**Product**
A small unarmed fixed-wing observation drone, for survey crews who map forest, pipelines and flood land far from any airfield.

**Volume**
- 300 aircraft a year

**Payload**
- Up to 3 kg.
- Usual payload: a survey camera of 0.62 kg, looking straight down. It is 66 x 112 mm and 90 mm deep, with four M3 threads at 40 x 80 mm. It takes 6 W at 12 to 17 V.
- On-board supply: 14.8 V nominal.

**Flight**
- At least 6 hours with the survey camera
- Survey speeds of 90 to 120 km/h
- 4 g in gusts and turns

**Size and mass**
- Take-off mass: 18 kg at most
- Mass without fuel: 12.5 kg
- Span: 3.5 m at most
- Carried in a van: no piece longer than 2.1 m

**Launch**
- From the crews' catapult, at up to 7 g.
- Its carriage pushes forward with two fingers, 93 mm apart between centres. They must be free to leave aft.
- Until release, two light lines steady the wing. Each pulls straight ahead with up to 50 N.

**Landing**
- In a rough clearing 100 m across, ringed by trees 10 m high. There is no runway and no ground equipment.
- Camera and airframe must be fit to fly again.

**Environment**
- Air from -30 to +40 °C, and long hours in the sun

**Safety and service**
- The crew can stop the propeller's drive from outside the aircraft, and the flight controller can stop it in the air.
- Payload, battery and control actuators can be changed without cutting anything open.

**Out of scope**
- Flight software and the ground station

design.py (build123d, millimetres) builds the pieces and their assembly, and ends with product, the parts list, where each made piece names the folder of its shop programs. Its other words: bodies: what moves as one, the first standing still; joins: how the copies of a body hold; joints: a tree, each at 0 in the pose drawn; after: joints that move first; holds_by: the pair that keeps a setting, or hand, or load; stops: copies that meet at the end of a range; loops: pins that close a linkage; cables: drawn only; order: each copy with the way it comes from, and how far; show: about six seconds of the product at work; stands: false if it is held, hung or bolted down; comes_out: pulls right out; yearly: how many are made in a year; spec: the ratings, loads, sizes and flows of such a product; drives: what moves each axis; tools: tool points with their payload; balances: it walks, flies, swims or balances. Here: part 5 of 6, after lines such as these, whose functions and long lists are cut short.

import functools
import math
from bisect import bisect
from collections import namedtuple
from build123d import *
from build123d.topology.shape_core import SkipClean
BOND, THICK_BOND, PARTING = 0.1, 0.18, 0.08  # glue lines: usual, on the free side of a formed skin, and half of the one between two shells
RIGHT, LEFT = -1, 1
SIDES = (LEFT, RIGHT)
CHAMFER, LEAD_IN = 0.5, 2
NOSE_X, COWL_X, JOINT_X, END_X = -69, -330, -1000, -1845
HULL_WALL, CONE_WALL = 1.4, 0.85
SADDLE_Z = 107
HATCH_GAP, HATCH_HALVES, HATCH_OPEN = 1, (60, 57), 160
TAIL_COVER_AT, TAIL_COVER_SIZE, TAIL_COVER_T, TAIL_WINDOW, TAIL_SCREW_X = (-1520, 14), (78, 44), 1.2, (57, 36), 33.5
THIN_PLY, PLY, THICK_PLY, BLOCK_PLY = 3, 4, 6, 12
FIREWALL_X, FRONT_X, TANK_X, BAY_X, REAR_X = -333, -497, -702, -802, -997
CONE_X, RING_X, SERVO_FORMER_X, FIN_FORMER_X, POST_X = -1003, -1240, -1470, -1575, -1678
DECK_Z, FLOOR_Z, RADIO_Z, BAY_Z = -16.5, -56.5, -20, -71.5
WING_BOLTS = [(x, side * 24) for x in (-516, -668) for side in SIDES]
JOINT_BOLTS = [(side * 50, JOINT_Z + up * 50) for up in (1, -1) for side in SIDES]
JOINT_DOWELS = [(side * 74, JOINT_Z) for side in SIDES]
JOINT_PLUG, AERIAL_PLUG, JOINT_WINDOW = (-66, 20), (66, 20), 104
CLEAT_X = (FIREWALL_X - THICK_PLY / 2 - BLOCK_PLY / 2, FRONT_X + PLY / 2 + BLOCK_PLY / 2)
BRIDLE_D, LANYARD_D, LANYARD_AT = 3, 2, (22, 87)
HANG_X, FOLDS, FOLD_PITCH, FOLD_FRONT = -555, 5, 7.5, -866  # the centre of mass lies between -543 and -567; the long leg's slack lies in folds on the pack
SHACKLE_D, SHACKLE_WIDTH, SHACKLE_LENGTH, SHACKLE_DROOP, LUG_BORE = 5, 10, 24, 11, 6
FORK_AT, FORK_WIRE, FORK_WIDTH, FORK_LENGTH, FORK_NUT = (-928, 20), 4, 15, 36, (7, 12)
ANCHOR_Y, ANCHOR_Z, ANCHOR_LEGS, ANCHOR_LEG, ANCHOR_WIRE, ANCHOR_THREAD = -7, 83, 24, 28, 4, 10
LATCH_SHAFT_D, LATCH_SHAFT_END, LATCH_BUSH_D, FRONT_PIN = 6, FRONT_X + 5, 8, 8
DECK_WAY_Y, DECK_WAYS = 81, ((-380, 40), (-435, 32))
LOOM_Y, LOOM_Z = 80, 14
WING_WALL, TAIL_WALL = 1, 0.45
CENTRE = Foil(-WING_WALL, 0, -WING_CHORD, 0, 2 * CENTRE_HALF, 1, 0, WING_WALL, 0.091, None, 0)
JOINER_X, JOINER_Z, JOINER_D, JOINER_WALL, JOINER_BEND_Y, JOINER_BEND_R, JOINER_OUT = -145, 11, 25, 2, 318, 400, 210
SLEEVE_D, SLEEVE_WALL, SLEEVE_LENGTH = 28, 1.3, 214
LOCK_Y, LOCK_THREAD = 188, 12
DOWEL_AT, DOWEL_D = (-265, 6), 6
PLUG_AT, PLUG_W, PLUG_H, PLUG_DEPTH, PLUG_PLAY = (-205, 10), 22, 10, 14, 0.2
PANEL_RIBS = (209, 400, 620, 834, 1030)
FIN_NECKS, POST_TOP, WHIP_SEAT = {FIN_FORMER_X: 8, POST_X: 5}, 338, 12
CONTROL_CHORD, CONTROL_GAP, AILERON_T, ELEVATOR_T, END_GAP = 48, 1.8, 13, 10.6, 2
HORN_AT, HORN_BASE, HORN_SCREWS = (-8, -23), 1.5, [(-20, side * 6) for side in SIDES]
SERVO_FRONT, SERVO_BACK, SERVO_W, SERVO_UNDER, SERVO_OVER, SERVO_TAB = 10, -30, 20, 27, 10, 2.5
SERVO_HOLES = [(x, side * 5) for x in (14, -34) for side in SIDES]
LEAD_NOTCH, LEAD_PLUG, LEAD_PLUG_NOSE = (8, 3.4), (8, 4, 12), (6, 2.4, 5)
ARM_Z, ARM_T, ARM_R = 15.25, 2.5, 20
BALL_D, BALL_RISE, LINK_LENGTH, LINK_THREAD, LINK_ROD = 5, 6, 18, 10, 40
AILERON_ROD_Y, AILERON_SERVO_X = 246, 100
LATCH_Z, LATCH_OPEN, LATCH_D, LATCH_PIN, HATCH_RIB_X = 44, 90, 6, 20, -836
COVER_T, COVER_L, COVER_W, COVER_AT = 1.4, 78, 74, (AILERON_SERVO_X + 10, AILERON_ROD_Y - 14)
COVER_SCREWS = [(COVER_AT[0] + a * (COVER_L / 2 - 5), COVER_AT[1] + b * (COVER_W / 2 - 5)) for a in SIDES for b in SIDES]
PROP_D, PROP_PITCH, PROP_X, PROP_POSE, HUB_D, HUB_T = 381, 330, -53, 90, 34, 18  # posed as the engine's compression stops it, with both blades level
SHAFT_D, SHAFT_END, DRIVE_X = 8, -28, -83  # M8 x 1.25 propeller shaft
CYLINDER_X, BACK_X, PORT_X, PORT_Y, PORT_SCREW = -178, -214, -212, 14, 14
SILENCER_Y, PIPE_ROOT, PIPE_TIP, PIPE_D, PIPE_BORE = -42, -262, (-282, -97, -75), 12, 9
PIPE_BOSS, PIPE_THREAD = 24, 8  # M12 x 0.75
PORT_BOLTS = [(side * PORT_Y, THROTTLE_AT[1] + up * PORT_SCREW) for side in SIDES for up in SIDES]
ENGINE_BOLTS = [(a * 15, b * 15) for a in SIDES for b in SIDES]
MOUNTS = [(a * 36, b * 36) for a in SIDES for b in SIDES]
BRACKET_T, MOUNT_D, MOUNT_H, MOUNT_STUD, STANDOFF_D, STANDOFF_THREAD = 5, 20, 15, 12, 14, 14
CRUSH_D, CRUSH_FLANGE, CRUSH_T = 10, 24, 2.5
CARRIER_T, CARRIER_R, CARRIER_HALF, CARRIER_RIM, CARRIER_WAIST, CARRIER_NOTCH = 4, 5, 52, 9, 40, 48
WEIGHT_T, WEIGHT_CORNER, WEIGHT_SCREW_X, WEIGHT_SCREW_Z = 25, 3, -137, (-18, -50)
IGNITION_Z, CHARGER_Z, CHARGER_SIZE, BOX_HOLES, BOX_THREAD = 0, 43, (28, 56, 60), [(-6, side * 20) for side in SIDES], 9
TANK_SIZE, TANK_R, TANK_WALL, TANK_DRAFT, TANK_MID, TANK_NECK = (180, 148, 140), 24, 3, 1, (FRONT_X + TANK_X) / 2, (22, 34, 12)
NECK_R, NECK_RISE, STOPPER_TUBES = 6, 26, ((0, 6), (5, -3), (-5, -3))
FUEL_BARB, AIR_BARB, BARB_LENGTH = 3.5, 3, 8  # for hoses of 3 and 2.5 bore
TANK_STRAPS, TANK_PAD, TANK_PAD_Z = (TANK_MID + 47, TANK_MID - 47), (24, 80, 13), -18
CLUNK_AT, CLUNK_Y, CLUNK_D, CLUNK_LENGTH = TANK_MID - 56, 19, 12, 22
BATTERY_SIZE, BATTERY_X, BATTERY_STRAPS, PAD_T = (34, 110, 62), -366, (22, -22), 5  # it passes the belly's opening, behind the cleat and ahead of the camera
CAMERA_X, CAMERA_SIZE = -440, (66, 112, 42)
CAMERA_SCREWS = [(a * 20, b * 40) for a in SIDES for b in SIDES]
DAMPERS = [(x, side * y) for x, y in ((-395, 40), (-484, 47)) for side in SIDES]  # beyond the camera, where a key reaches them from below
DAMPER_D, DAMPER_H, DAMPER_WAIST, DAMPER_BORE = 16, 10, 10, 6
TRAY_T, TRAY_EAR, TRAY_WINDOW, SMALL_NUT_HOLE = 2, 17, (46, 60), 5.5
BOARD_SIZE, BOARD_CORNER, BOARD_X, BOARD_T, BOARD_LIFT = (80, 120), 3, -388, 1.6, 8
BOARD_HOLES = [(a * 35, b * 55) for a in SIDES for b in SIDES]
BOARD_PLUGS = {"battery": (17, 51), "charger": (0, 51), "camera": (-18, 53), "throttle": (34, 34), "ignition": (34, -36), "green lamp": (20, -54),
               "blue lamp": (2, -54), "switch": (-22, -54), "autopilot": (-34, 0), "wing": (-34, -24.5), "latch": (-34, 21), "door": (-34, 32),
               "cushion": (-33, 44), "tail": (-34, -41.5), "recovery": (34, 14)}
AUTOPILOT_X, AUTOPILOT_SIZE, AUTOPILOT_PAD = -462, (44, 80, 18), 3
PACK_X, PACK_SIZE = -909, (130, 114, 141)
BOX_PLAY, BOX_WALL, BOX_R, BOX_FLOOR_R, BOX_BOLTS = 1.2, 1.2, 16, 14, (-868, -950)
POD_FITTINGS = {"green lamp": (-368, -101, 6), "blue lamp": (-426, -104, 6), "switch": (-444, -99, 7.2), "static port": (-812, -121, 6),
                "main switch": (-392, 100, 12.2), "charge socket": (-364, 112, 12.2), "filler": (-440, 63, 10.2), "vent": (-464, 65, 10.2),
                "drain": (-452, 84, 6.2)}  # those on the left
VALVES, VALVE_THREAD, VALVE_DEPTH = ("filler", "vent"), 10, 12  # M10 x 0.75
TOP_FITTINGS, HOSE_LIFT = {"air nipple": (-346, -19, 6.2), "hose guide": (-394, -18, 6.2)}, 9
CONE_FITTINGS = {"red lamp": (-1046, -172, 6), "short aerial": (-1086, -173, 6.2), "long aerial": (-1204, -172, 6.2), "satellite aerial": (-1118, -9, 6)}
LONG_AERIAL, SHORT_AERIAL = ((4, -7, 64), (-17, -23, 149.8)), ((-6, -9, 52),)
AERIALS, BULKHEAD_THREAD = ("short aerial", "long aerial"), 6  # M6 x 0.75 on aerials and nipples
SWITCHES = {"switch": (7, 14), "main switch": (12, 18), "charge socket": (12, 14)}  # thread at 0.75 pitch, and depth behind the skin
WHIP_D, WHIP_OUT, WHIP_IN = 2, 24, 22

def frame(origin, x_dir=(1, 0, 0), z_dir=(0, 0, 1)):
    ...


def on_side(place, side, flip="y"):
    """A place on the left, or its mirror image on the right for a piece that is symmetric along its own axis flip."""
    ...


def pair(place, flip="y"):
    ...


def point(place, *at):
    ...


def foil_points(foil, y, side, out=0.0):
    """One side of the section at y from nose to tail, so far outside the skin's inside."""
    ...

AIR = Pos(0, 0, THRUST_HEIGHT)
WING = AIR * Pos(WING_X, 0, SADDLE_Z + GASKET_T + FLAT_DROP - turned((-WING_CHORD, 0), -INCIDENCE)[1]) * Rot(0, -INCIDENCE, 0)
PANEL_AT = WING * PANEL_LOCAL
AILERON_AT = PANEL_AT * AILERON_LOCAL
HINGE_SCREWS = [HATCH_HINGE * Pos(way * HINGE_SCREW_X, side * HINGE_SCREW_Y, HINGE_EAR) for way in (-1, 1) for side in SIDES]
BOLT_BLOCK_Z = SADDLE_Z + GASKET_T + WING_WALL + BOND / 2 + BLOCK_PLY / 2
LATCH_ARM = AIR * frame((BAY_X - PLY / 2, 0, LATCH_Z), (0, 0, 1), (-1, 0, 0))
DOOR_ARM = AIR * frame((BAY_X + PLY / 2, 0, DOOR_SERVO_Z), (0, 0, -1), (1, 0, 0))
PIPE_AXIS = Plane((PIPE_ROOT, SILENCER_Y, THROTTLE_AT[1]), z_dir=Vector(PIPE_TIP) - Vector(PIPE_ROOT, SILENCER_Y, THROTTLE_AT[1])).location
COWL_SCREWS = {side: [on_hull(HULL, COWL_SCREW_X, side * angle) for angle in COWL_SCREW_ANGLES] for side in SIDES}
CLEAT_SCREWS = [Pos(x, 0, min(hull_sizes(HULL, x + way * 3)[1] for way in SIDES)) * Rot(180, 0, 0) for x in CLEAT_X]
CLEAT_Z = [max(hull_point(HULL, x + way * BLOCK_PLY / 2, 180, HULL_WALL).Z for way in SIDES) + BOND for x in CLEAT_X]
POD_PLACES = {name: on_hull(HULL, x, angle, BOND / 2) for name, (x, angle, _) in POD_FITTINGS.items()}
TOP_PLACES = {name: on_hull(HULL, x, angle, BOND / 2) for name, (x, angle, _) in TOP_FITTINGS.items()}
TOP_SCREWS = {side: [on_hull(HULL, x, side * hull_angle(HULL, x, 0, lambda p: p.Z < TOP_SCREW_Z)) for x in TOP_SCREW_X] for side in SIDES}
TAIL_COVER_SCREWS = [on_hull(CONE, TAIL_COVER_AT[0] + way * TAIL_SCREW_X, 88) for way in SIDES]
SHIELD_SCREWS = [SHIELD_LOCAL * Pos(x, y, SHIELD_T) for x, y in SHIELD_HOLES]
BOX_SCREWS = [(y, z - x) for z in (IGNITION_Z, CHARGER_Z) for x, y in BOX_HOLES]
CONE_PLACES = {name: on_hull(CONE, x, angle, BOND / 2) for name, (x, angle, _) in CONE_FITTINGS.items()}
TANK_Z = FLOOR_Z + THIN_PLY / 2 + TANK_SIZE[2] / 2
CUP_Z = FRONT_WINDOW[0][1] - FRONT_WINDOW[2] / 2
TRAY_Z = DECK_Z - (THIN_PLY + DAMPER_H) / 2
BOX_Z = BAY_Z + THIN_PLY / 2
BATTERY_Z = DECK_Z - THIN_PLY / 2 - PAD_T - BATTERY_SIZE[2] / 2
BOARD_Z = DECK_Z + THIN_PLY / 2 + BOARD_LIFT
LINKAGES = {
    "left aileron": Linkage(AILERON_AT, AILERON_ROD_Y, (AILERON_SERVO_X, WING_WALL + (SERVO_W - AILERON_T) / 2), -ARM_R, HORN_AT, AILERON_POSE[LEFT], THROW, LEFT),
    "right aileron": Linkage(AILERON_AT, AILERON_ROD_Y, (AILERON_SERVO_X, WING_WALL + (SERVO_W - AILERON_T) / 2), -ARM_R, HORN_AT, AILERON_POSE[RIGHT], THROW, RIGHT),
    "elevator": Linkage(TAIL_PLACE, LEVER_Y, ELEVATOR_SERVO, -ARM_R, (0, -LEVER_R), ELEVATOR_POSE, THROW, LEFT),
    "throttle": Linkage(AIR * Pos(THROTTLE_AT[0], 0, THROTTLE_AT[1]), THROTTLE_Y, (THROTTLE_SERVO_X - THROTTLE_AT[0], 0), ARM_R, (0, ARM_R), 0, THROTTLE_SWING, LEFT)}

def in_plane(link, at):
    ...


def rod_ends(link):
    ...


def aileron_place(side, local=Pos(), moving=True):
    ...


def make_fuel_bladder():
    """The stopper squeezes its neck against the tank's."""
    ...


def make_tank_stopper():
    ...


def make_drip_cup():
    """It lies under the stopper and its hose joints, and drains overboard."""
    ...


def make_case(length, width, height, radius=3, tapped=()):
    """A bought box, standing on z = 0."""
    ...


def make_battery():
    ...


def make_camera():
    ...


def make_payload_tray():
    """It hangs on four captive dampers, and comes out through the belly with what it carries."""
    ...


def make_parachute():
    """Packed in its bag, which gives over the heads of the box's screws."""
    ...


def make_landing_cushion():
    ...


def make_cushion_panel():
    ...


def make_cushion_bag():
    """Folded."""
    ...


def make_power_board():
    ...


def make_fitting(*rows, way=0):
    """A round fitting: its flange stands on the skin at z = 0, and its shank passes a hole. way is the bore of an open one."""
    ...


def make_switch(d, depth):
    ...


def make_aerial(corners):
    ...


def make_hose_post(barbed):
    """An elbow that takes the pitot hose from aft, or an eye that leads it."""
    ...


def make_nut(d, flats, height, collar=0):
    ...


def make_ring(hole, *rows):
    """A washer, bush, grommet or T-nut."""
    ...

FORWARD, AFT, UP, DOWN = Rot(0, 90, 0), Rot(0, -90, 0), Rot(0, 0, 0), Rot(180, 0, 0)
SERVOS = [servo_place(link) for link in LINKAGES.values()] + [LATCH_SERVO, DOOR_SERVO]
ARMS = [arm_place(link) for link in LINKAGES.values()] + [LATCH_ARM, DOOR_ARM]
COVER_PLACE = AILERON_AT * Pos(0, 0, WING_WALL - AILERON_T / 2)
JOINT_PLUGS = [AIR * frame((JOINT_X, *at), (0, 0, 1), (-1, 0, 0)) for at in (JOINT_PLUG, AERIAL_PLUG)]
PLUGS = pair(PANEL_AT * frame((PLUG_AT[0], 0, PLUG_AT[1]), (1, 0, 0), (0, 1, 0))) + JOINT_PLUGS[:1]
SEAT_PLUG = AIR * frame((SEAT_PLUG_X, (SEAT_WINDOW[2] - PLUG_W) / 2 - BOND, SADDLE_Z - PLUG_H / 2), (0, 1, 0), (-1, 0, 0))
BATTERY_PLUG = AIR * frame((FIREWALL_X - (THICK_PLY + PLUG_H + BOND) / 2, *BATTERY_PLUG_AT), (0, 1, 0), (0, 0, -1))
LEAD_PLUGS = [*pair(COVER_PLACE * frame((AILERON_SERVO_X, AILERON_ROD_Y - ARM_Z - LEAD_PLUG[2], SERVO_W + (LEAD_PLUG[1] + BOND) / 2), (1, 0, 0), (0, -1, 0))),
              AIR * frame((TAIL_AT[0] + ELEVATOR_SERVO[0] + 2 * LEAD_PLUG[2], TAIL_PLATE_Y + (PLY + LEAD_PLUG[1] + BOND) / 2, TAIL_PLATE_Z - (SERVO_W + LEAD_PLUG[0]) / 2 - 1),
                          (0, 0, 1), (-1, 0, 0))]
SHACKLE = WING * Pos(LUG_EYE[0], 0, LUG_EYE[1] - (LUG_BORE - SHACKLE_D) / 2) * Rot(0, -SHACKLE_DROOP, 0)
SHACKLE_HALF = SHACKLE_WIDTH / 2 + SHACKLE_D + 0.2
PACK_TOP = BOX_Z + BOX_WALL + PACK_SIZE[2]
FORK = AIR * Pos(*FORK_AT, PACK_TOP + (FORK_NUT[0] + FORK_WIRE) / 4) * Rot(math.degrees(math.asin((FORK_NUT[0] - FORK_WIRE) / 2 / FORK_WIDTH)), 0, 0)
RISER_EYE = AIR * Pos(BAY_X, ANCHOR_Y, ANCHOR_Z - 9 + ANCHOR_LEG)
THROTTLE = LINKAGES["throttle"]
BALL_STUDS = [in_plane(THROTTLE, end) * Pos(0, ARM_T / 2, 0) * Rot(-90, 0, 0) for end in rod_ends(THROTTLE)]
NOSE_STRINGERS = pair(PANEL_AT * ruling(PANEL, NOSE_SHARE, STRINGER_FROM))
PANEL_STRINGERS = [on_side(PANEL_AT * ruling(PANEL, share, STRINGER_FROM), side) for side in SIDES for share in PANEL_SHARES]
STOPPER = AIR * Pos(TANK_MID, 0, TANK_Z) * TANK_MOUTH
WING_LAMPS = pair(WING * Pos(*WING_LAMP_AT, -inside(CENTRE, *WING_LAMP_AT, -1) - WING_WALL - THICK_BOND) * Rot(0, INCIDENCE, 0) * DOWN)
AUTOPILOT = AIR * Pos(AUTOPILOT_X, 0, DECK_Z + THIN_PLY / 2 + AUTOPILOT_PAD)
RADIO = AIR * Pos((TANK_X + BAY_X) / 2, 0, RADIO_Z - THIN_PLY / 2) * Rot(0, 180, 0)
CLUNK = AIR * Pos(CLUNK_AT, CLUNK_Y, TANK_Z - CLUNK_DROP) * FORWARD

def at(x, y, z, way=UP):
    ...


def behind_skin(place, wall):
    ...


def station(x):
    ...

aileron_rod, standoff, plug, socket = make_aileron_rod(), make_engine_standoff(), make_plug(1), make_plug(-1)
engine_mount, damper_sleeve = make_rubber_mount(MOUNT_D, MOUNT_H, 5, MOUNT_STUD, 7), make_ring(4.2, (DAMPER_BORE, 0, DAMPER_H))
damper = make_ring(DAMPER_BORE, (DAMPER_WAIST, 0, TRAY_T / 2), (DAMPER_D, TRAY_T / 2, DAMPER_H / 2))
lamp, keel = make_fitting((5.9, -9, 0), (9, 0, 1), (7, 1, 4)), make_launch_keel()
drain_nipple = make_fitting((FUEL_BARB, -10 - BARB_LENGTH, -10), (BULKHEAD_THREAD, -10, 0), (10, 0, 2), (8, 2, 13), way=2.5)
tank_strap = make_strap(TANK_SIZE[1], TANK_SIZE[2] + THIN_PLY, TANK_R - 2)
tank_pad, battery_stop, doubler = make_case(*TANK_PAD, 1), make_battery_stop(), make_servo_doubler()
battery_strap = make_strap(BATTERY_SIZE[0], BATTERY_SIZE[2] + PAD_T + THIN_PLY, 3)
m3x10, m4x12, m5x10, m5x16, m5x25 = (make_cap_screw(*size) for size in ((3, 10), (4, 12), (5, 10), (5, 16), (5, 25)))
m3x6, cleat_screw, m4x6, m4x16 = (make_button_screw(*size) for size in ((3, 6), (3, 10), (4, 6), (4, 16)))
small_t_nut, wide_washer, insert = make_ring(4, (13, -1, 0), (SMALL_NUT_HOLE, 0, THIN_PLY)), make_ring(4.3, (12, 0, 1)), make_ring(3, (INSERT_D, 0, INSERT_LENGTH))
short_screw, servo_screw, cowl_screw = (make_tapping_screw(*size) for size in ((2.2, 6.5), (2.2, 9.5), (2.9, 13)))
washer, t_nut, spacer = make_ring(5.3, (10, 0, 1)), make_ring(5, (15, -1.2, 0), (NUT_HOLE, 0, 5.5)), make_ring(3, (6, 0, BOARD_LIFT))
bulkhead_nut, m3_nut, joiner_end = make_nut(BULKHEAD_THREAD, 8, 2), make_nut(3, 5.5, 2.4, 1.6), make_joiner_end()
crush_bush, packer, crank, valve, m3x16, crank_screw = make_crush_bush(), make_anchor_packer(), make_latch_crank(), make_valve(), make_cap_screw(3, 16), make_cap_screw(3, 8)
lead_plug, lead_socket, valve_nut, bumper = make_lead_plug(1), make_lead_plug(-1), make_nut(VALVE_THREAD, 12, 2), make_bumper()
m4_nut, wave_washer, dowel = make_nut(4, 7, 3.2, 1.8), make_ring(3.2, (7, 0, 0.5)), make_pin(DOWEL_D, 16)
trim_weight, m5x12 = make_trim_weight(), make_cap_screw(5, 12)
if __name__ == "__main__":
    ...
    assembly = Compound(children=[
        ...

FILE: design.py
        at(TANK_MID, 0, TANK_Z) * make_fuel_bladder(),  # Fuel bladder-1
        STOPPER * make_tank_stopper(),  # Tank stopper-1
        at(0, 0, CUP_Z) * make_drip_cup(),  # Drip cup-1
        CLUNK * make_ring(2.5, (CLUNK_D, 0, CLUNK_LENGTH), (4, CLUNK_LENGTH, CLUNK_LENGTH + 8)),  # Fuel pickup-1
        *[Pos(0, 0, FLOOR_Z - THIN_PLY / 2) * station(x) * tank_strap for x in TANK_STRAPS],  # Tank strap
        *[at(x, 0, TANK_PAD_Z, turn) * tank_pad for x, turn in ((FRONT_X - PLY / 2, AFT), (TANK_X + PLY / 2, FORWARD))],  # Tank pad
        at(BATTERY_X, 0, BATTERY_Z) * make_battery(),  # Battery-1
        at(BATTERY_X, 0, DECK_Z - THIN_PLY / 2, DOWN) * make_case(32, 84, PAD_T, 1),  # Battery pad-1
        *[at(BATTERY_X, y, DECK_Z + THIN_PLY / 2, Rot(-90, 0, 0)) * battery_strap for y in BATTERY_STRAPS],  # Battery strap
        at(BOARD_X, 0, BOARD_Z) * make_power_board(),  # Power board-1
        *[at(BOARD_X + x, y, BOARD_Z - BOARD_LIFT) * spacer for x, y in BOARD_HOLES],  # Board spacer
        AUTOPILOT * make_case(*AUTOPILOT_SIZE),  # Autopilot-1
        AUTOPILOT * Pos(0, 0, -AUTOPILOT_PAD) * make_case(40, 76, AUTOPILOT_PAD, 1),  # Autopilot pad-1
        RADIO * make_case(70, 42, 16),  # Telemetry radio-1
        at(CAMERA_X, 0, TRAY_Z) * make_payload_tray(),  # Payload tray-1
        at(CAMERA_X, 0, TRAY_Z - TRAY_T / 2) * make_camera(),  # Camera-1
        *[at(x, y, TRAY_Z, turn) * damper for turn in (UP, DOWN) for x, y in DAMPERS],  # Camera damper
        *[at(x, y, TRAY_Z - DAMPER_H / 2) * damper_sleeve for x, y in DAMPERS],  # Damper sleeve
        at(PACK_X, 0, BOX_Z + BOX_WALL) * make_parachute(),  # Parachute-1
        AIR * make_landing_cushion(),  # Landing cushion-1
        AIR * make_cushion_panel(),  # Cushion panel-1
        AIR * make_cushion_bag(),  # Cushion bag-1
        *[place * lamp for place in (AIR * POD_PLACES["green lamp"], WING_LAMPS[1])],  # Green lamp
        *[place * lamp for place in (AIR * CONE_PLACES["red lamp"], WING_LAMPS[0])],  # Red lamp
        AIR * POD_PLACES["blue lamp"] * lamp,  # Blue lamp-1
        AIR * POD_PLACES["switch"] * make_switch(*SWITCHES["switch"]),  # Ignition switch-1
        AIR * POD_PLACES["main switch"] * make_switch(*SWITCHES["main switch"]),  # Main switch-1
        behind_skin(POD_PLACES["switch"], HULL_WALL) * make_nut(SWITCHES["switch"][0], 9, 2),  # Ignition switch nut-1
        behind_skin(POD_PLACES["main switch"], HULL_WALL + BOND) * make_nut(SWITCHES["main switch"][0], 14, 2),  # Main switch nut-1
        AIR * POD_PLACES["charge socket"] * make_switch(*SWITCHES["charge socket"]),  # Charge socket-1
        behind_skin(POD_PLACES["charge socket"], HULL_WALL + 2 * BOND) * make_nut(SWITCHES["charge socket"][0], 14, 2),  # Charge socket nut-1
        AIR * POD_PLACES["filler"] * valve,  # Filler valve-1
        AIR * POD_PLACES["vent"] * valve,  # Vent valve-1
        *[behind_skin(POD_PLACES[name], HULL_WALL + BOND) * valve_nut for name in VALVES],  # Valve nut
        AIR * POD_PLACES["drain"] * drain_nipple,  # Drain nipple-1
        AIR * TOP_PLACES["air nipple"] * make_hose_post(True),  # Air nipple-1
        AIR * TOP_PLACES["hose guide"] * make_hose_post(False),  # Hose guide-1
        AIR * POD_PLACES["static port"] * make_fitting((AIR_BARB, -4 - BARB_LENGTH, -4), (5.9, -4, 0), (9, 0, 1), way=1.5),  # Static port-1
        AIR * CONE_PLACES["long aerial"] * make_aerial(LONG_AERIAL),  # Long aerial-1
        AIR * CONE_PLACES["short aerial"] * make_aerial(SHORT_AERIAL),  # Short aerial-1
        *[behind_skin(CONE_PLACES[name], CONE_WALL) * bulkhead_nut for name in AERIALS],  # Bulkhead nut
        *[behind_skin(place, HULL_WALL) * bulkhead_nut for place in TOP_PLACES.values()],  # Bulkhead nut
        behind_skin(POD_PLACES["drain"], HULL_WALL) * bulkhead_nut,  # Bulkhead nut
        AIR * CONE_PLACES["satellite aerial"] * make_fitting((5.9, -8, 0), (28, 0, 13)),  # Satellite aerial-1

        at(POST_X, 0, POST_TOP - WHIP_SEAT) * make_fitting((WHIP_D, 0, WHIP_IN + WHIP_OUT)),  # Fin whip-1
        *[place * plug for place in PLUGS],  # Plug
        *[place * socket for place in PLUGS],  # Socket
        JOINT_PLUGS[1] * plug,  # Aerial plug-1
        JOINT_PLUGS[1] * socket,  # Aerial socket-1
        SEAT_PLUG * plug,  # Seat plug-1
        SEAT_PLUG * socket,  # Seat socket-1
        BATTERY_PLUG * plug,  # Battery plug-1
        BATTERY_PLUG * socket,  # Battery socket-1
        *[place * lead_plug for place in LEAD_PLUGS],  # Servo plug
        *[place * lead_socket for place in LEAD_PLUGS],  # Servo socket
        *[place * dowel for place in pair(PANEL_AT * frame((DOWEL_AT[0], -THICK_PLY, DOWEL_AT[1]), (1, 0, 0), (0, 1, 0)))],  # Dowel
        *[at(JOINT_X - THICK_PLY, y, z, FORWARD) * dowel for y, z in JOINT_DOWELS],  # Dowel
        *[at(x, y, SADDLE_Z - THICK_PLY) * t_nut for x, y in WING_BOLTS],  # T-nut
        *[at(JOINT_X - THICK_PLY, y, z, FORWARD) * t_nut for y, z in JOINT_BOLTS],  # T-nut
        *[at(x, y, DECK_Z + THIN_PLY / 2, DOWN) * small_t_nut for x, y in DAMPERS],  # Small T-nut
        *[at(x, 0, BAY_Z - THIN_PLY / 2) * small_t_nut for x in BOX_BOLTS],  # Small T-nut
        *[at(x, 0, z + CHAMFER) * insert for x, z in zip(CLEAT_X, CLEAT_Z)],  # Cleat insert
        *[at(x, y, TRAY_Z - DAMPER_H / 2, DOWN) * wide_washer for x, y in DAMPERS],  # Damper washer
        *[at(x, y, BOLT_BLOCK_Z + BLOCK_PLY / 2) * washer for x, y in WING_BOLTS],  # Washer
        *[at(JOINT_X + THICK_PLY, y, z, FORWARD) * washer for y, z in JOINT_BOLTS],  # Washer
        *[at(COWL_X - THICK_PLY - CRUSH_T, y, z, AFT) * washer for y, z in MOUNTS],  # Washer
        *[at(x, y, BOLT_BLOCK_Z + BLOCK_PLY / 2 + 1) * m5x25 for x, y in WING_BOLTS],  # Wing bolt with thread lock
        *[at(JOINT_X + THICK_PLY + 1, y, z, FORWARD) * m5x16 for y, z in JOINT_BOLTS],  # Tail bolt with thread lock
        *[at(COWL_X - THICK_PLY - CRUSH_T - 1, y, z, AFT) * m5x25 for y, z in MOUNTS],  # Standoff screw with thread lock
        *[at(BACK_X, y, z, FORWARD) * m5x10 for y, z in MOUNTS],  # Mount screw with thread lock
        *[at(WEIGHT_SCREW_X, side * (CARRIER_HALF + CARRIER_T), z, Rot(-90 * side, 0, 0)) * m5x12 for side in SIDES for z in WEIGHT_SCREW_Z],  # Weight screw with thread lock
        *[at(BACK_X - BRACKET_T, y, z, AFT) * m4x12 for y, z in ENGINE_BOLTS],  # Engine screw with thread lock
        *[at(PORT_X - 4, y, z, AFT) * wave_washer for y, z in PORT_BOLTS],  # Wave washer
        *[at(PORT_X - 4.5, y, z, AFT) * m3x10 for y, z in PORT_BOLTS],  # Port screw
        *[at(COWL_X - THICK_PLY, y, z, AFT) * m3x16 for y, z in BOX_SCREWS],  # Box screw with thread lock
        *[at(BAY_X + way * ANCHOR_LEGS / 2, ANCHOR_Y, ANCHOR_Z - THICK_PLY / 2, DOWN) * m4_nut for way in SIDES],  # Eye nut
        *[place * m4x12 for place in pair(PANEL_AT * Pos(JOINER_X, LOCK_Y, JOINER_Z - SLEEVE_D / 2) * DOWN)],  # Panel screw with thread lock
        *[at(BOARD_X + x, y, BOARD_Z + BOARD_T) * m3x6 for x, y in BOARD_HOLES],  # Deck screw with thread lock
        *[at(BOARD_X + x, y, DECK_Z - THIN_PLY / 2, DOWN) * m3x6 for x, y in BOARD_HOLES],  # Deck screw with thread lock
        *[at(CAMERA_X + x, y, TRAY_Z + TRAY_T / 2) * m3x6 for x, y in CAMERA_SCREWS],  # Deck screw with thread lock
        *[at(x, y, TRAY_Z - DAMPER_H / 2 - 1, DOWN) * m4x16 for x, y in DAMPERS],  # Tray screw with thread lock
        *[at(x, 0, BOX_Z + BOX_WALL) * m4x6 for x in BOX_BOLTS],  # Floor screw with thread lock
        *[AIR * place * cleat_screw for place in CLEAT_SCREWS],  # Belly screw with thread lock
        *[place * cowl_screw for place in HINGE_SCREWS],  # Hinge screw
        *[place * Pos(x, y, SERVO_TAB) * servo_screw for place in SERVOS for x, y in SERVO_HOLES],  # Servo screw
        *[on_side(COVER_PLACE * Pos(x, y, -COVER_T) * DOWN, side) * short_screw for side in SIDES for x, y in COVER_SCREWS],  # Cover screw
        *[AIR * place * short_screw for place in TOP_SCREWS[LEFT] + TOP_SCREWS[RIGHT]],  # Cover screw
        *[AIR * place * Pos(0, 0, TAIL_COVER_T - CONE_WALL) * short_screw for place in TAIL_COVER_SCREWS],  # Cover screw
        *[AIR * place * short_screw for place in SHIELD_SCREWS],  # Shield screw
        *[aileron_place(side, Pos(x, AILERON_ROD_Y + y, -AILERON_T / 2 - HORN_BASE) * DOWN) * short_screw for side in SIDES for x, y in HORN_SCREWS],  # Horn screw
        *[AIR * place * cowl_screw for place in COWL_SCREWS[LEFT] + COWL_SCREWS[RIGHT]],  # Cowl screw
    ])


# ---------------------------------------------------------------- the product

PAINT, BLACK = "#80868c paint", "black plastic"


def made(material, finish, *names, **more):
    return {name: {"folder": name.lower().replace(" ", "_"), "material": material, "finish": finish, **more} for name in names}


def bought(what, finish, material, grams, *threads, **more):
    return {"bought": what, "finish": finish, "material": material, "grams": grams, **({"threads": list(threads)} if threads else {}), **more}


def thread(male, d, start, end):
    return {"male": male, "d": d, "pitch": {3: 0.5, 4: 0.7, 5: 0.8, 6: 0.75, 7: 0.75, 8: 1.25, 10: 0.75, 12: 0.75}[d], "from": list(start), "to": list(end)}


def switch(what, name, grams):
    d, depth = SWITCHES[name]
    return bought(what, BLACK, "PA6", grams, thread(True, d, (0, 0, 0), (0, 0, -depth / 2)))


def thin_nut(d, grams):
    return bought(f"panel nut M{d} x 0.75", "brass", "brass C360", grams, thread(False, d, (0, 0, 0), (0, 0, 2)))


def some(name, first, last=None):
    return [f"{name}-{n}" for n in range(first, (last or first) + 1)]


def ones(*names):
    return [f"{name}-1" for name in names]


def glued(these, those):
    return [[a, b, "glue"] for a in these for b in those]


def xyz(place, *local):
    return [round(v, 3) for v in point(place, *local or (0, 0, 0))]


def way(place, *local):
    return [round(v, 5) for v in point(place, *local) - place.position]


def put(copies, direction=None, travel=0, **more):
    return {"put": [copies] if isinstance(copies, str) else copies, **({"from": list(direction), "travel": travel} if direction else {}), **more}


def group(name, direction, travel, *inner):
    return [{"group": name, "steps": list(inner)}, put("@" + name, direction, travel)]


def hinge(name, on, place, axis=(0, 1, 0), **more):
    return {"name": name, "type": "hinge", "on": on, "moves": name, "at": xyz(place), "axis": way(place, *axis), **more}


def linkage_joints(name):
    link = LINKAGES[name]
    arm_end = on_side(in_plane(link, rod_ends(link)[0]), link.side)
    rod_joint = hinge(name + " rod", name + " arm", arm_end)
    if link is THROTTLE:  # ball links let the engine move on its rubber mounts
        rod_joint.update(type="ball", at=xyz(BALL_STUDS[0], 0, 0, BALL_RISE))
    return [hinge(name, "airframe", on_side(in_plane(link, (0, 0)), link.side), range=[-link.throw - link.pose, link.throw - link.pose]),
            hinge(name + " arm", "airframe", on_side(in_plane(link, link.servo), link.side)), rod_joint]


def linkage_loop(name):
    link = LINKAGES[name]
    if link is THROTTLE:
        return {"between": [name + " rod", name], "type": "ball", "at": xyz(BALL_STUDS[1], 0, 0, BALL_RISE)}
    pin = on_side(in_plane(link, rod_ends(link)[1]), link.side)
    return {"between": [name + " rod", name], "at": xyz(pin), "axis": way(pin, 0, 1, 0)}


NOSE, TAILWARD, PORT, STARBOARD, ABOVE, BELOW = (1, 0, 0), (-1, 0, 0), (0, 1, 0), (0, -1, 0), (0, 0, 1), (0, 0, -1)
POD_SHELLS, CONE_SHELLS = ones("Left fuselage shell", "Right fuselage shell"), ones("Left cone shell", "Right cone shell")
FIN_SKINS, CENTRE_SKINS, TAIL_SKINS = ones("Left fin skin", "Right fin skin"), ones("Centre upper skin", "Centre lower skin"), some("Tailplane skin", 1, 2)
POD_COPIES = dict(zip(POD_FITTINGS, ones("Green lamp", "Blue lamp", "Ignition switch", "Static port", "Main switch", "Charge socket", "Filler valve", "Vent valve", "Drain nipple")))
POD_NUTS = dict(zip([*SWITCHES, *VALVES, "drain"], ones("Ignition switch nut", "Main switch nut", "Charge socket nut") + some("Valve nut", 1, 2) + ["Bulkhead nut-5"]))
TOP_COPIES = dict(zip(TOP_FITTINGS, ones("Air nipple", "Hose guide")))
KEELS, LOCKED = some("Launch keel", 1, 2), " with thread lock"  # a nylon patch (DIN 267-28), which locks again when refitted
CONE_COPIES = dict(zip(CONE_FITTINGS, ones("Red lamp", "Short aerial", "Long aerial", "Satellite aerial")))
TAIL_RIB_NAMES = ("Tailplane root rib", "Tailplane rib", "Tailplane outer rib", "Tailplane tip rib")
TAIL_FRAME = ones("Tailplane spar", "Elevator spar") + [copy for name in ("Tailplane leading edge", *TAIL_RIB_NAMES) for copy in some(name, 1, 2)]
FIN_FRAME, DOOR_BATTENS, CONE_BATTENS = ones("Fin nose rib", "Lower fin rib", "Upper fin rib", "Fin leading edge"), some("Door batten", 1, 2), some("Cone batten", 1, 2)
RODS = ("Aileron rod-1", "Aileron rod-2", "Elevator rod-1")
PANEL_RIB_NAMES = ("Sleeve rib", "Inner rib", "Middle rib", "Outer rib", "Tip rib")
NOSE_RIB_NAMES = ("Sleeve nose rib", "Inner nose rib", "Middle nose rib", "Outer nose rib")
HANDS = {LEFT: (1, "Left"), RIGHT: (2, "Right")}
LATCHES = {"latch": LATCH_ARM, "door latch": DOOR_ARM}
DOOR_CRANKS = [*ones("Latch shaft", "Front latch pin"), *some("Latch crank", 1, 2), *some("Crank screw" + LOCKED, 1, 2), *some("Latch screw" + LOCKED, 3, 4)]
DOOR_FRAME = ones("Door front rib", "Door rib")


def servo(n):
    return [f"Servo case-{n}", f"Servo output-{n}"]


def lead_plugs(n):
    return [f"Servo plug-{n}", f"Servo socket-{n}"]


def servo_steps(n, *on_arm):
    out = way(SERVOS[n - 1], 0, 0, 1)
    fitted = group(f"servo {n}", out, 50, put(servo(n)), *on_arm) if on_arm else [put(servo(n), out, 50)]
    return [put(f"Servo doubler-{n - 2}", [-v for v in out], 20), *fitted, put(some("Servo screw", 4 * n - 3, 4 * n), out, 20)]


def shell_steps(side):
    hand = HANDS[side][1]
    names = [name for name, (_, angle, _) in POD_FITTINGS.items() if angle * side > 0]
    return group(f"{hand.lower()} shell", (0, side, 0), 120, put(f"{hand} fuselage shell-1"), put(f"{hand} cover rail-1", (0, -side, 0), 40),
                 *(put(POD_COPIES[name], way(POD_PLACES[name], 0, 0, 1), 25) for name in names),
                 *(put(POD_NUTS[name], way(POD_PLACES[name], 0, 0, -1), 25) for name in names if name in POD_NUTS))


def rod_steps(n, *inner):
    out = way(SERVOS[n - 1], 0, 0, 1)
    drops = way(ARMS[n - 1], 8, 0, 0), way(ARMS[n - 1], 8, 0, 0) if n != 3 else [-12, 0, 0]
    return [put(RODS[n - 1], out, 15), *inner,
            *(put(keeper, path=[[-5 * v for v in out], drop, [90 * v for v in out]]) for keeper, drop in zip(some("Rod keeper", 2 * n - 1, 2 * n), drops))]


def panel_joins(side):
    n, hand = HANDS[side]
    skins, edge, stringers = ones(f"{hand} upper skin", f"{hand} lower skin"), f"{hand} leading edge-1", some("Panel stringer", 2 * n - 1, 2 * n)
    ribs, nose_ribs = ([f"{name}-{n}" for name in names] for names in (PANEL_RIB_NAMES, NOSE_RIB_NAMES))
    return [*glued(skins[:1], [skins[1], f"Nose stringer-{n}", *stringers]), *glued(skins, [f"Root rib-{n}", f"Main spar-{n}", f"Rear spar-{n}", edge, *ribs, *nose_ribs]),
            *glued([f"Main spar-{n}"], [f"Root rib-{n}", f"Sleeve cheek-{n}", *ribs, *nose_ribs]), *glued([f"Joiner sleeve-{n}"], [f"Root rib-{n}", f"Sleeve cheek-{n}", ribs[0]]),
            *glued([edge], nose_ribs), *glued([f"Nose stringer-{n}"], nose_ribs[:3]), *glued(stringers, ribs[:4]),
            *glued(skins[1:], [f"Servo frame-{n}", f"Tip skid-{n}"]), *glued([f"Root rib-{n}"], [f"Plug-{n}"]),
            *glued([f"Rear spar-{n}"], some("Hinge fork", 4 * n - 3, 4 * n)), *glued(ones(f"{hand} aileron"), some("Hinge eye", 4 * n - 3, 4 * n)),
            *glued([f"End rib-{n}"], [f"Socket-{n}", f"Dowel-{n}", f"Nose block-{n}", "Wing joiner-1"]), *glued([f"Nose block-{n}"], [f"Wing loop-{n}"])]


def panel_steps(side):
    n, hand = HANDS[side]
    panel, hinge_line = on_side(PANEL_AT, side), on_side(AILERON_AT, side)
    up, down, outward, inward = way(panel, 0, 0, 1), way(panel, 0, 0, -1), way(panel, 0, side, 0), way(panel, 0, -side, 0)
    ahead, aft, flat, surface = way(panel, 1, 0, 0), way(panel, -1, 0, 0), way(hinge_line, 0, 0, -1), aileron_place(side)
    return [*group(f"{hand.lower()} wing panel", outward, 260,
                   put(f"{hand} lower skin-1"), put(f"Servo frame-{n}", up, 30),
                   *group(f"{hand.lower()} wing frame", up, 45, put(f"Main spar-{n}"), put([f"{name}-{n}" for name in PANEL_RIB_NAMES], aft, 20),
                          put([f"{name}-{n}" for name in NOSE_RIB_NAMES], ahead, 20), put(f"Sleeve cheek-{n}", aft, 20), put(f"Root rib-{n}", inward, 20),
                          put(f"Joiner sleeve-{n}", inward, 240), put(f"Plug-{n}", inward, 30), put(f"{hand} leading edge-1", ahead, 20),
                          *([put("Pitot tube-1", ahead, 140), put("Hose socket-1", inward, 30)] if side == RIGHT else []),
                          put(f"Nose stringer-{n}", way(NOSE_STRINGERS[n - 1], 1, 0, 0), 20),
                          *(put(f"Panel stringer-{k}", way(PANEL_STRINGERS[k - 1], 1, 0, 0), 20) for k in (2 * n - 1, 2 * n))),
                   put(f"Rear spar-{n}", up, 40), put(f"{hand} upper skin-1", up, 50), put(f"Tip skid-{n}", down, 20),
                   put(some("Hinge fork", 4 * n - 3, 4 * n) + some("Hinge eye", 4 * n - 3, 4 * n), way(hinge_line, -1, 0, 0), 70),
                   put(f"{hand} aileron-1", way(surface, -1, 0, 0), 60),
                   *group(f"{hand.lower()} aileron servo", flat, 50, put(f"{hand} servo cover-1"),
                          *group(f"{hand.lower()} aileron linkage", way(hinge_line, 0, 0, 1), 50,
                                 put(servo(n)), put(lead_plugs(n), way(hinge_line, 0, 0, 1), 15), *rod_steps(n, put(f"Control horn-{n}", way(hinge_line, 0, -side, 0), 30))),
                          put(some("Servo screw", 4 * n - 3, 4 * n), way(hinge_line, 0, side, 0), 20)),
                   put(some("Cover screw", 4 * n - 3, 4 * n), flat, 15), put(some("Horn screw", 2 * n - 1, 2 * n), way(surface, 0, 0, -1), 15)),
            put(f"Panel screw{LOCKED}-{n}", down, 25)]


def cable(d, finish, *runs, on_hatch=0):
    """Through points of the fuselage (x, y, z), and runs of points that stand in place already. The first may be fast to the hatch."""
    points = [p for run in runs for p in (run if isinstance(run, list) else [point(AIR, *run)])]
    ways = [((b - p).normalized() if b != p else Vector()) + ((p - a).normalized() if a != p else Vector())
            for a, p, b in zip(points[:1] + points, points, points[1:] + points[-1:])]
    return {"d": d, "finish": finish, "through": [["hatch" if k < on_hatch else "airframe", [round(v, 2) for v in p], [round(v, 3) for v in w.normalized()]]
                                                  for k, (p, w) in enumerate(zip(points, ways))]}


def via(place, *points, side=LEFT):
    return [point(on_side(place, side), x, side * y, z) for x, y, z in points]


def header(name, rise=14):
    x, y = BOARD_PLUGS[name]
    return via(AIR * Pos(BOARD_X + x, y, BOARD_Z + BOARD_T), (0, 0, 7), (0, 0, 7 + rise))


def behind(place, depth):
    """The last stretch to a fitting's inner end."""
    return via(place, (0, 0, -depth - 12), (0, 0, -depth))


def past_tank(side, rise):
    return via(AIR, *((x, side * LOOM_Y, LOOM_Z + rise) for x in (FRONT_X + 8, FRONT_X - 8, TANK_X + 8, TANK_X - 8)))


def aerial_contact(k, way):
    """A lead's last stretch at the socket (way 1) or its first at the plug (way -1) of the tail joint's aerial connector."""
    y, z = AERIAL_PLUG[0], AERIAL_PLUG[1] + (k - 1.5) * 5
    if way < 0:
        return via(AIR, (JOINT_X - PLUG_DEPTH, y, z), (JOINT_X - PLUG_DEPTH - 12, y - 1, z))
    return via(AIR, (BAY_X, y, z - 10), (PACK_X, y, z), (JOINT_X + PLUG_DEPTH, y, z))


def tank_tube(n, ends=(12, 24)):
    return via(STOPPER, *((*STOPPER_TUBES[n], z) for z in ends))


def through_firewall(y, z):
    return via(AIR, (FIREWALL_X - 8, y, z), (FIREWALL_X + 8, y, z))


def down_to_fitting(name, depth):
    """From the power board through the deck to a fitting on the right."""
    x = POD_FITTINGS[name][0]
    return cable(2, LEAD, header(name, 8), (BOARD_X + BOARD_PLUGS[name][0], -68, 14), (x, -DECK_WAY_Y, -6), (x, 1 - DECK_WAY_Y, -22),
                 via(AIR * POD_PLACES[name], (0, 0, -depth - 5), (0, 0, -depth)))


def run_length(points):
    return sum((b - a).length for a, b in zip(points, points[1:]))


def short_leg():
    """From the quick link through the hatch's notch and over the wing to the shackle."""
    on_wing = [tuple(p) for p in foil_points(CENTRE, 0, 1, WING_WALL + BRIDLE_D / 2 + 0.3)[:14:-2]]
    return [*via(FORK, (FORK_LENGTH / 2 - 4, 2, 3), (FORK_LENGTH / 2 + 4, 2, 4)),
            *via(AIR, (-880, 12, 74), (-858, 6, 76), (-846, -16, 79), (-837, -24, 78), (-829, -18, 80), (-829, -8, 87), (-828, -1.5, 99), (-819, -1, 103), (-790, 0, 105)),
            *via(WING, *on_wing), *via(SHACKLE, (-SHACKLE_LENGTH - 10, 0, 3), (-SHACKLE_LENGTH, 0, 4.2), (4 - SHACKLE_LENGTH, 0, 2))]


def fork_aloft():
    """Where the short leg holds the quick link plumb over the centre of mass."""
    pin = SHACKLE.position
    return Vector(HANG_X, 0, pin.Z + math.sqrt((run_length(short_leg()) + SHACKLE_LENGTH - 4) ** 2 - (HANG_X - pin.X) ** 2))


def long_leg():
    """From the quick link through its folds to the riser eye. The folds are as deep as it takes to reach from that eye to the link aloft."""
    z, r = PACK_TOP + BRIDLE_D / 2, FOLD_PITCH / 2
    def laid(depth):
        turns = [(FOLD_FRONT - depth * (k % 2), -6 - FOLD_PITCH * k - r, 1 - 2 * (k % 2)) for k in range(FOLDS - 1)]
        folds = [(x + way * out, y + across, z) for x, y, way in turns for out, across in ((-r, r), (0, r), (r, 0), (0, -r), (-r, -r))]
        return [*via(FORK, (FORK_LENGTH / 2 - 4, -2, 3), (FORK_LENGTH / 2 + 4, -4, 4)),
                *via(AIR, (-896, 4, z), (-884, -5, z), *folds, (FOLD_FRONT - 10, folds[-1][1], z), (FOLD_FRONT, folds[-1][1], z), (-852, -34, 77), (-840, -30, 79), (-831, -23, 82), (-829, -14, 90),
                     (-828.5, ANCHOR_Y, 99), (-823, ANCHOR_Y, 107), (-811, ANCHOR_Y, 116)), LEG_ON_EYE]
    depth = 60
    return laid(depth + ((fork_aloft() - LEG_ON_EYE).length - run_length(laid(depth))) / (FOLDS - 1))


def wing_cables(side):
    """From the seat's plug, with a hand's length to spare, to the lamp and the servo's socket. A loop there lets servo and socket come out with their cover.

    The servo's own lead is a flat one of three cores."""
    (x, z), case, joint = PLUG_AT, SERVOS[HANDS[side][0] - 1], LEAD_PLUGS[HANDS[side][0] - 1]
    return [cable(4, LEAD, via(SEAT_PLUG, (0, 0, PLUG_DEPTH), (0, 0, PLUG_DEPTH + 10)), (-632, 14, 96), (-630, side * 8 - 4, 94), (-612, side * 13, 100),
                  via(WING, (-196, 15, -2), (-200, 28, 7), (x, 50, z - 2), (x, 190, z - 2), (x, 260, z), side=side),
                  via(PANEL_AT, (x, -PLUG_DEPTH - 15, z), (x, -PLUG_DEPTH, z), side=side)),
            cable(3, LEAD, via(PANEL_AT, (x, PLUG_DEPTH, z), (x, 60, z), (-182, PANEL_RIBS[0], 8), side=side),
                  via(COVER_PLACE, (123, 202, 22), (123, 245, 22), (123, 285, 17), (111, 297, 16), (100, 285, 17), (100, 252, 21), side=side), behind(joint, LEAD_PLUG[2])),
            cable(1.5, LEAD, via(case, (-10, 0, -SERVO_UNDER), (-10, 0, -SERVO_UNDER - 4)), via(COVER_PLACE, (105, 192, 16), side=side),
                  via(joint, (0, 0, LEAD_PLUG[2] + 7), (0, 0, LEAD_PLUG[2]))),
            cable(2, LEAD, via(PANEL_AT, (x + 7, -PLUG_DEPTH, z), (x + 7, -PLUG_DEPTH - 10, z + 1), side=side), via(WING, (-184, 302, 17), side=side),
                  via(WING_LAMPS[HANDS[side][0] - 1], (0, 0, -19), (0, 0, -9)))]


LEAD, POWER, COAX, AIR_HOSE, FUEL_HOSE = "black rubber", "red rubber", "brown plastic", "clear", "yellow rubber"
CORD, LEG_ON_EYE = "grey fabric", point(RISER_EYE, 0, 0, (ANCHOR_LEGS + ANCHOR_WIRE + BRIDLE_D) / 2)
SERVO = "standard servo 6.5 V 1.4 A 1.5 N m, metal gears 280:1, potentiometer, with grommets and eyelets"
ENGINE = "model aircraft motor, four-stroke petrol engine 40 cm3 2.6 kW with Hall sensor"
CARBURETTOR = "diaphragm carburettor, 11 mm bore"
GENERATOR = "outrunner generator kit 57 mm, 3-phase, 100 W"
PIN_HINGE, SPRING_HINGE = "nylon pin hinge 4 mm", f"spring hinge 30 x 48 with rotary damper, opens to {HATCH_OPEN} degrees"
CONNECTOR, AERIAL_CONNECTOR = "keyed floating 6-pin connector 10 A", "keyed floating connector with 3 coaxial and 4 signal contacts"
SEAT_CONNECTOR, BALL_JOINT, HOSE_JOINT = "keyed latching 6-pin connector 10 A", "ball link M3 with a 5 mm ball", "slip coupling for hose of 2.5 mm bore"
BATTERY_CONNECTOR, SERVO_CONNECTOR = "keyed latching connector with 2 contacts of 30 A and 6 for cell taps and thermistor", "keyed latching 3-pin servo connector 3 A"
CUSHION = "folded landing cushion with inflator 6.5 V 1.4 A and servo input"
VALVE_THREADS = thread(True, VALVE_THREAD, (0, 0, 0), (0, 0, -VALVE_DEPTH))
BOX_THREADS = [thread(False, 3, (x, y, 0), (x, y, BOX_THREAD)) for x, y in BOX_HOLES]
BULKHEAD = thread(True, BULKHEAD_THREAD, (0, 0, 0), (0, 0, -10))

product = {
    "name": "Fixed-wing observation drone",
    "yearly": 300,
    "pieces": {
        **made("ASA", PAINT, "Left fuselage shell", "Right fuselage shell", "Left cone shell", "Right cone shell", "Top cover",
               "Parachute hatch", "Camera cover", "Cushion door", "Centre upper skin", "Centre lower skin", "Left upper skin", "Left lower skin",
               "Right upper skin", "Right lower skin", "Tailplane skin", "Left fin skin", "Right fin skin", "Fin cuff"),
        **made("PC", PAINT, "Left cowl", "Right cowl"),
        **made("PA12", PAINT, "Tail cap", "Left servo cover", "Right servo cover", "Tail servo cover", "Drip cup"),
        **made("PA12", BLACK, "Tip skid", "Left cover rail", "Right cover rail", "Tail servo frame", "Left seat rail", "Right seat rail", "Window frame",
               "Parachute box", "Hinge block", "Latch crank"),
        **made("plywood", "plywood", "Firewall", "Cowl ring", "Front former", "Tank former", "Bay former", "Rear former", "Cone former", "Cone ring",
               "Servo former", "Fin former", "Fin post", "Tail saddle", "Hatch rib", "Hatch spine", "Cleat", "Equipment deck", "Tank floor", "Radio deck", "Bay floor",
               "Wing seat", "Anchor block", "Throttle plate", "Elevator plate", "Centre rib", "End rib", "Root rib", *PANEL_RIB_NAMES, "Bolt block",
               "Battery stop", "Servo doubler", "Servo frame", *TAIL_RIB_NAMES, *NOSE_RIB_NAMES, "Fin nose rib", "Lower fin rib", "Upper fin rib",
               "Cowl spine", "Cowl keel", "Door batten", "Door front rib", "Door rib", "Anchor packer"),
        **made("spruce", "spruce", "Main spar", "Rear spar", "Tailplane spar", "Elevator spar", "Sleeve cheek", "Nose stringer", "Panel stringer", "Centre stringer",
               "Cone batten", "Left leading edge", "Right leading edge", "Centre leading edge", "Tailplane leading edge", "Fin leading edge"),
        **made("spruce", PAINT, "Left aileron", "Right aileron", "Elevator"),
        **made("beech", "beech", "Nose block"),
        **made("aluminium 6061-T6", "aluminium", "Launch keel", "Joiner end", "Joiner sleeve", "Engine bracket", "Engine standoff", "Spinner", "Spinner backplate",
               "Bridle lug", "Payload tray", "Spreader plate", "Crush bush", "Latch shaft"),
        **made("aluminium 7075-T6", "aluminium", "Wing joiner"),
        **made("aluminium 5052-H32", "aluminium", "Heat shield"),
        **made("stainless steel 304", "stainless steel", "Riser eye", "Wing loop", "Pitot tube", "Elevator wire", "Aileron rod", "Elevator rod"),
        **made("brass C260", "brass", "Elevator lever"),
        **made("rubber NBR", "black rubber", "Seat gasket"),
        **made("HDPE", "white plastic", "Fuel tank"),
        **made("FR4", "green plastic", "Power board"),
        **made("aluminium 5052-H32", "aluminium", "Weight carrier"),
        **made("mild steel S235", "zinc steel", "Trim weight"),
        "Hinge fork": bought(PIN_HINGE, "white plastic", "PA6", 0.4),
        "Hinge eye": bought(PIN_HINGE, "white plastic", "PA6", 0.3),
        "Control horn": bought("nylon control horn 20 mm", BLACK, "PA6", 1.5),
        "Servo case": bought(SERVO, BLACK, "PA6-GF30", 54),
        "Servo output": bought(SERVO, "aluminium", "aluminium 6061-T6", 6),
        "Rod keeper": bought("push-on spring clip for 3 mm wire", "stainless steel", "stainless spring steel 301", 0.4),
        "Throttle rod": {"bought": f"ROD M3x{LINK_ROD}"},
        "Ball stud": bought(BALL_JOINT, "zinc steel", "mild steel S235", 1.3, thread(True, 3, (0, 0, 0), (0, 0, -ARM_T - 5))),
        "Ball socket": bought(BALL_JOINT, BLACK, "PA6", 0.4, thread(False, 3, (LINK_LENGTH, 0, 0), (LINK_LENGTH - LINK_THREAD, 0, 0))),
        "Ball nut": {"bought": "ISO10511 M3"},
        "Link nut": {"bought": "ISO4032 M3"},
        "Latch pin": bought("round threaded spacer M3, 6 x 20", "stainless steel", "stainless steel 304", 3.5, thread(False, 3, (0, 0, 0), (0, 0, LATCH_PIN))),
        "Front latch pin": bought("round threaded spacer M3, 6 x 8", "stainless steel", "stainless steel 304", 1.4, thread(False, 3, (0, 0, 0), (0, 0, FRONT_PIN))),
        "Latch bush": bought("flanged plain bearing bush 6 x 8 x 6", "white plastic", "PA6", 0.2),
        "Hatch hinge base": bought(SPRING_HINGE, BLACK, "PA6-GF30", 7),
        "Hatch hinge leaf": bought(SPRING_HINGE, BLACK, "PA6-GF30", 7),
        "Engine": bought(ENGINE, "aluminium", "aluminium A356", 1120, *(thread(False, 4, (BACK_X, y, z), (BACK_X + 10, y, z)) for y, z in ENGINE_BOLTS),
                         *(thread(False, 3, (PORT_X, y, z), (PORT_X + 9, y, z)) for y, z in PORT_BOLTS)),

        "Crankshaft": bought(ENGINE, "steel", "alloy steel 42CrMo4", 130, thread(True, SHAFT_D, (0, 0, SHAFT_END), (0, 0, PROP_X)),
                             thread(False, 4, (0, 0, SHAFT_END), (0, 0, SHAFT_END - 12))),
        "Carburettor": bought(CARBURETTOR, "aluminium", "aluminium A380", 75),
        "Throttle lever": bought(CARBURETTOR, "zinc steel", "mild steel S235", 8),
        "Silencer": bought("silencer for a 40 cm3 four-stroke", "aluminium", "aluminium 6061-T6", 110,
                           thread(False, PIPE_D, xyz(PIPE_AXIS, 0, 0, PIPE_BOSS), xyz(PIPE_AXIS, 0, 0, PIPE_BOSS - PIPE_THREAD - 2))),
        "Tail pipe": bought("screw-in exhaust stub 12 x 35, M12 x 0.75", "aluminium", "aluminium 6061-T6", 6, thread(True, PIPE_D, (0, 0, 0), (0, 0, -PIPE_THREAD))),
        "Generator stator": bought(GENERATOR, "copper", "electrical steel M270-35A", 105),
        "Generator rotor": bought(GENERATOR, "blackened steel", "mild steel S235", 130),
        "Propeller": bought("two-blade propeller 15 x 13, right-hand", BLACK, "PA6-GF30", 95),
        "Propeller washer": bought("propeller washer 8.4 x 24 x 2", "zinc steel", "mild steel S235", 6),
        "Propeller nut": bought("propeller lock nut M8", "zinc steel", "bolt steel 23MnB4", 6, thread(False, SHAFT_D, (0, 0, 0), (0, 0, 9.2))),
        "Rubber mount": bought("silicone rubber mount 20 x 15, M5 male and female", "black rubber", "silicone", 14, thread(True, 5, (0, 0, 0), (0, 0, -MOUNT_STUD)),
                               thread(False, 5, (0, 0, MOUNT_H), (0, 0, MOUNT_H - 7))),
        "Ignition unit": bought("capacitor discharge ignition 6.5 V 0.6 A", "aluminium", "aluminium 6061-T6", 110, *BOX_THREADS),
        "Charger": bought("3-phase rectifier and 4-cell charger 16.8 V 3 A", "aluminium", "aluminium 6061-T6", 80, *BOX_THREADS),
        "Cable grommet": bought("rubber grommet for a 16 mm hole in a 6 mm wall, bore 10", "black rubber", "rubber NBR", 2),
        "Hose grommet": bought("rubber grommet for an 8 mm hole in a 6 mm wall, bore 5", "black rubber", "rubber NBR", 1),
        "Fuel bladder": bought("welded petrol bladder 3 L of 0.5 mm film, with a 20 mm neck", BLACK, "TPU", 80, flexible=True),
        "Tank stopper": bought("expanding petrol-proof tank stopper 20 mm with three tubes", "black rubber", "rubber FKM", 14),
        "Fuel pickup": bought("weighted fuel pickup with sintered filter, 12 x 22", "brass", "brass C360", 16),
        "Tank strap": bought("hook-and-loop strap 16 x 650", "black fabric", "fabric", 9, flexible=True),
        "Tank pad": bought("self-adhesive foam pad 24 x 80 x 13", "black foam", "foam", 2),
        "Battery strap": bought("hook-and-loop strap 16 x 220", "black fabric", "fabric", 3, flexible=True),
        "Battery": bought("hard-case lithium polymer battery 14.8 V 5 Ah with protection, 15 A fuse, balancer and thermistor", "blue plastic", "ABS", 520),
        "Battery pad": bought("self-adhesive foam pad 32 x 84 x 5", "black foam", "foam", 1),
        "Board spacer": bought("threaded spacer M3 x 8", "brass", "brass C360", 1.4, thread(False, 3, (0, 0, 0), (0, 0, BOARD_LIFT))),
        "Autopilot": bought("civil autopilot 5 V 0.5 A with two isolated supply inputs, gyros, barometer and airspeed sensor", BLACK, "ABS", 75),
        "Autopilot pad": bought("foam pad 40 x 76 x 3, adhesive on both sides", "black foam", "foam", 1),
        "Telemetry radio": bought("telemetry radio 5 V 0.4 A", "aluminium", "aluminium 6061-T6", 60),
        "Camera": bought("survey camera 24 MP with 35 mm lens, 12 to 17 V 6 W", BLACK, "PC", 620,
                         *(thread(False, 3, (x, y, 0), (x, y, -7)) for x, y in CAMERA_SCREWS)),
        "Camera damper": bought("stepped damping bush 16 x 5, bore 6", "black rubber", "silicone", 1),
        "Lug bush": bought("flanged sintered bronze bush 6 x 9 x 5", "brass", "sintered bronze", 2),
        "Damper sleeve": bought("spacer 6 x 10, bore 4.2", "stainless steel", "stainless steel 304", 1.1),
        "Damper washer": bought("wide washer 4.3 x 12 x 1", "zinc steel", "mild steel S235", 0.8),
        "Window pane": bought("coated glass window 60 x 2", "clear", "glass", 14),
        "Bumper": bought("self-adhesive rubber bumper 8 x 5", "black rubber", "rubber NBR", 0.3),
        "Parachute": bought("packed recovery parachute for 18 kg, with pilot chute and lanyard", "orange fabric", "fabric", 850),
        "Shackle": bought("D shackle 5 mm, breaking load 10 kN, bow", "stainless steel", "stainless steel 316", 12, thread(False, SHACKLE_D, (0, SHACKLE_WIDTH / 2, 0), (0, SHACKLE_HALF, 0))),
        "Shackle pin": bought("D shackle 5 mm, breaking load 10 kN, self-locking pin", "stainless steel", "stainless steel 316", 5,
                              thread(True, SHACKLE_D, (0, 0, -2 * SHACKLE_HALF), (0, 0, SHACKLE_D + 2 - 2 * SHACKLE_HALF))),
        "Quick link": bought("quick link 4 mm, working load 2.8 kN", "stainless steel", "stainless steel 316", 12),
        "Landing cushion": bought(CUSHION, "black fabric", "fabric", 110),
        "Cushion panel": bought(CUSHION, "black fabric", "fabric", 20),
        "Cushion bag": bought(CUSHION, "black fabric", "fabric", 220),
        "Green lamp": bought("green LED lamp 6 mm 20 mA", "#19d24a plastic", "PC", 2),
        "Red lamp": bought("red LED lamp 6 mm 20 mA", "#e0261c plastic", "PC", 2),
        "Blue lamp": bought("blue LED lamp 6 mm 20 mA", "#2a6cf0 plastic", "PC", 2),
        "Ignition switch": switch("sealed latching switch 7 mm 2 A", "switch", 4),
        "Main switch": switch("sealed latching switch 12 mm 10 A", "main switch", 9),
        "Ignition switch nut": thin_nut(SWITCHES["switch"][0], 0.5),
        "Main switch nut": thin_nut(SWITCHES["main switch"][0], 1),
        "Charge socket": switch("sealed 8-pin charge and balance socket 12 mm 6 A, with cap", "charge socket", 10),
        "Charge socket nut": thin_nut(SWITCHES["charge socket"][0], 1),
        "Filler valve": bought("self-sealing petrol fuelling coupling with cap, barbed for hose of 3 mm bore", "black anodised aluminium", "aluminium 6061-T6", 7, VALVE_THREADS),
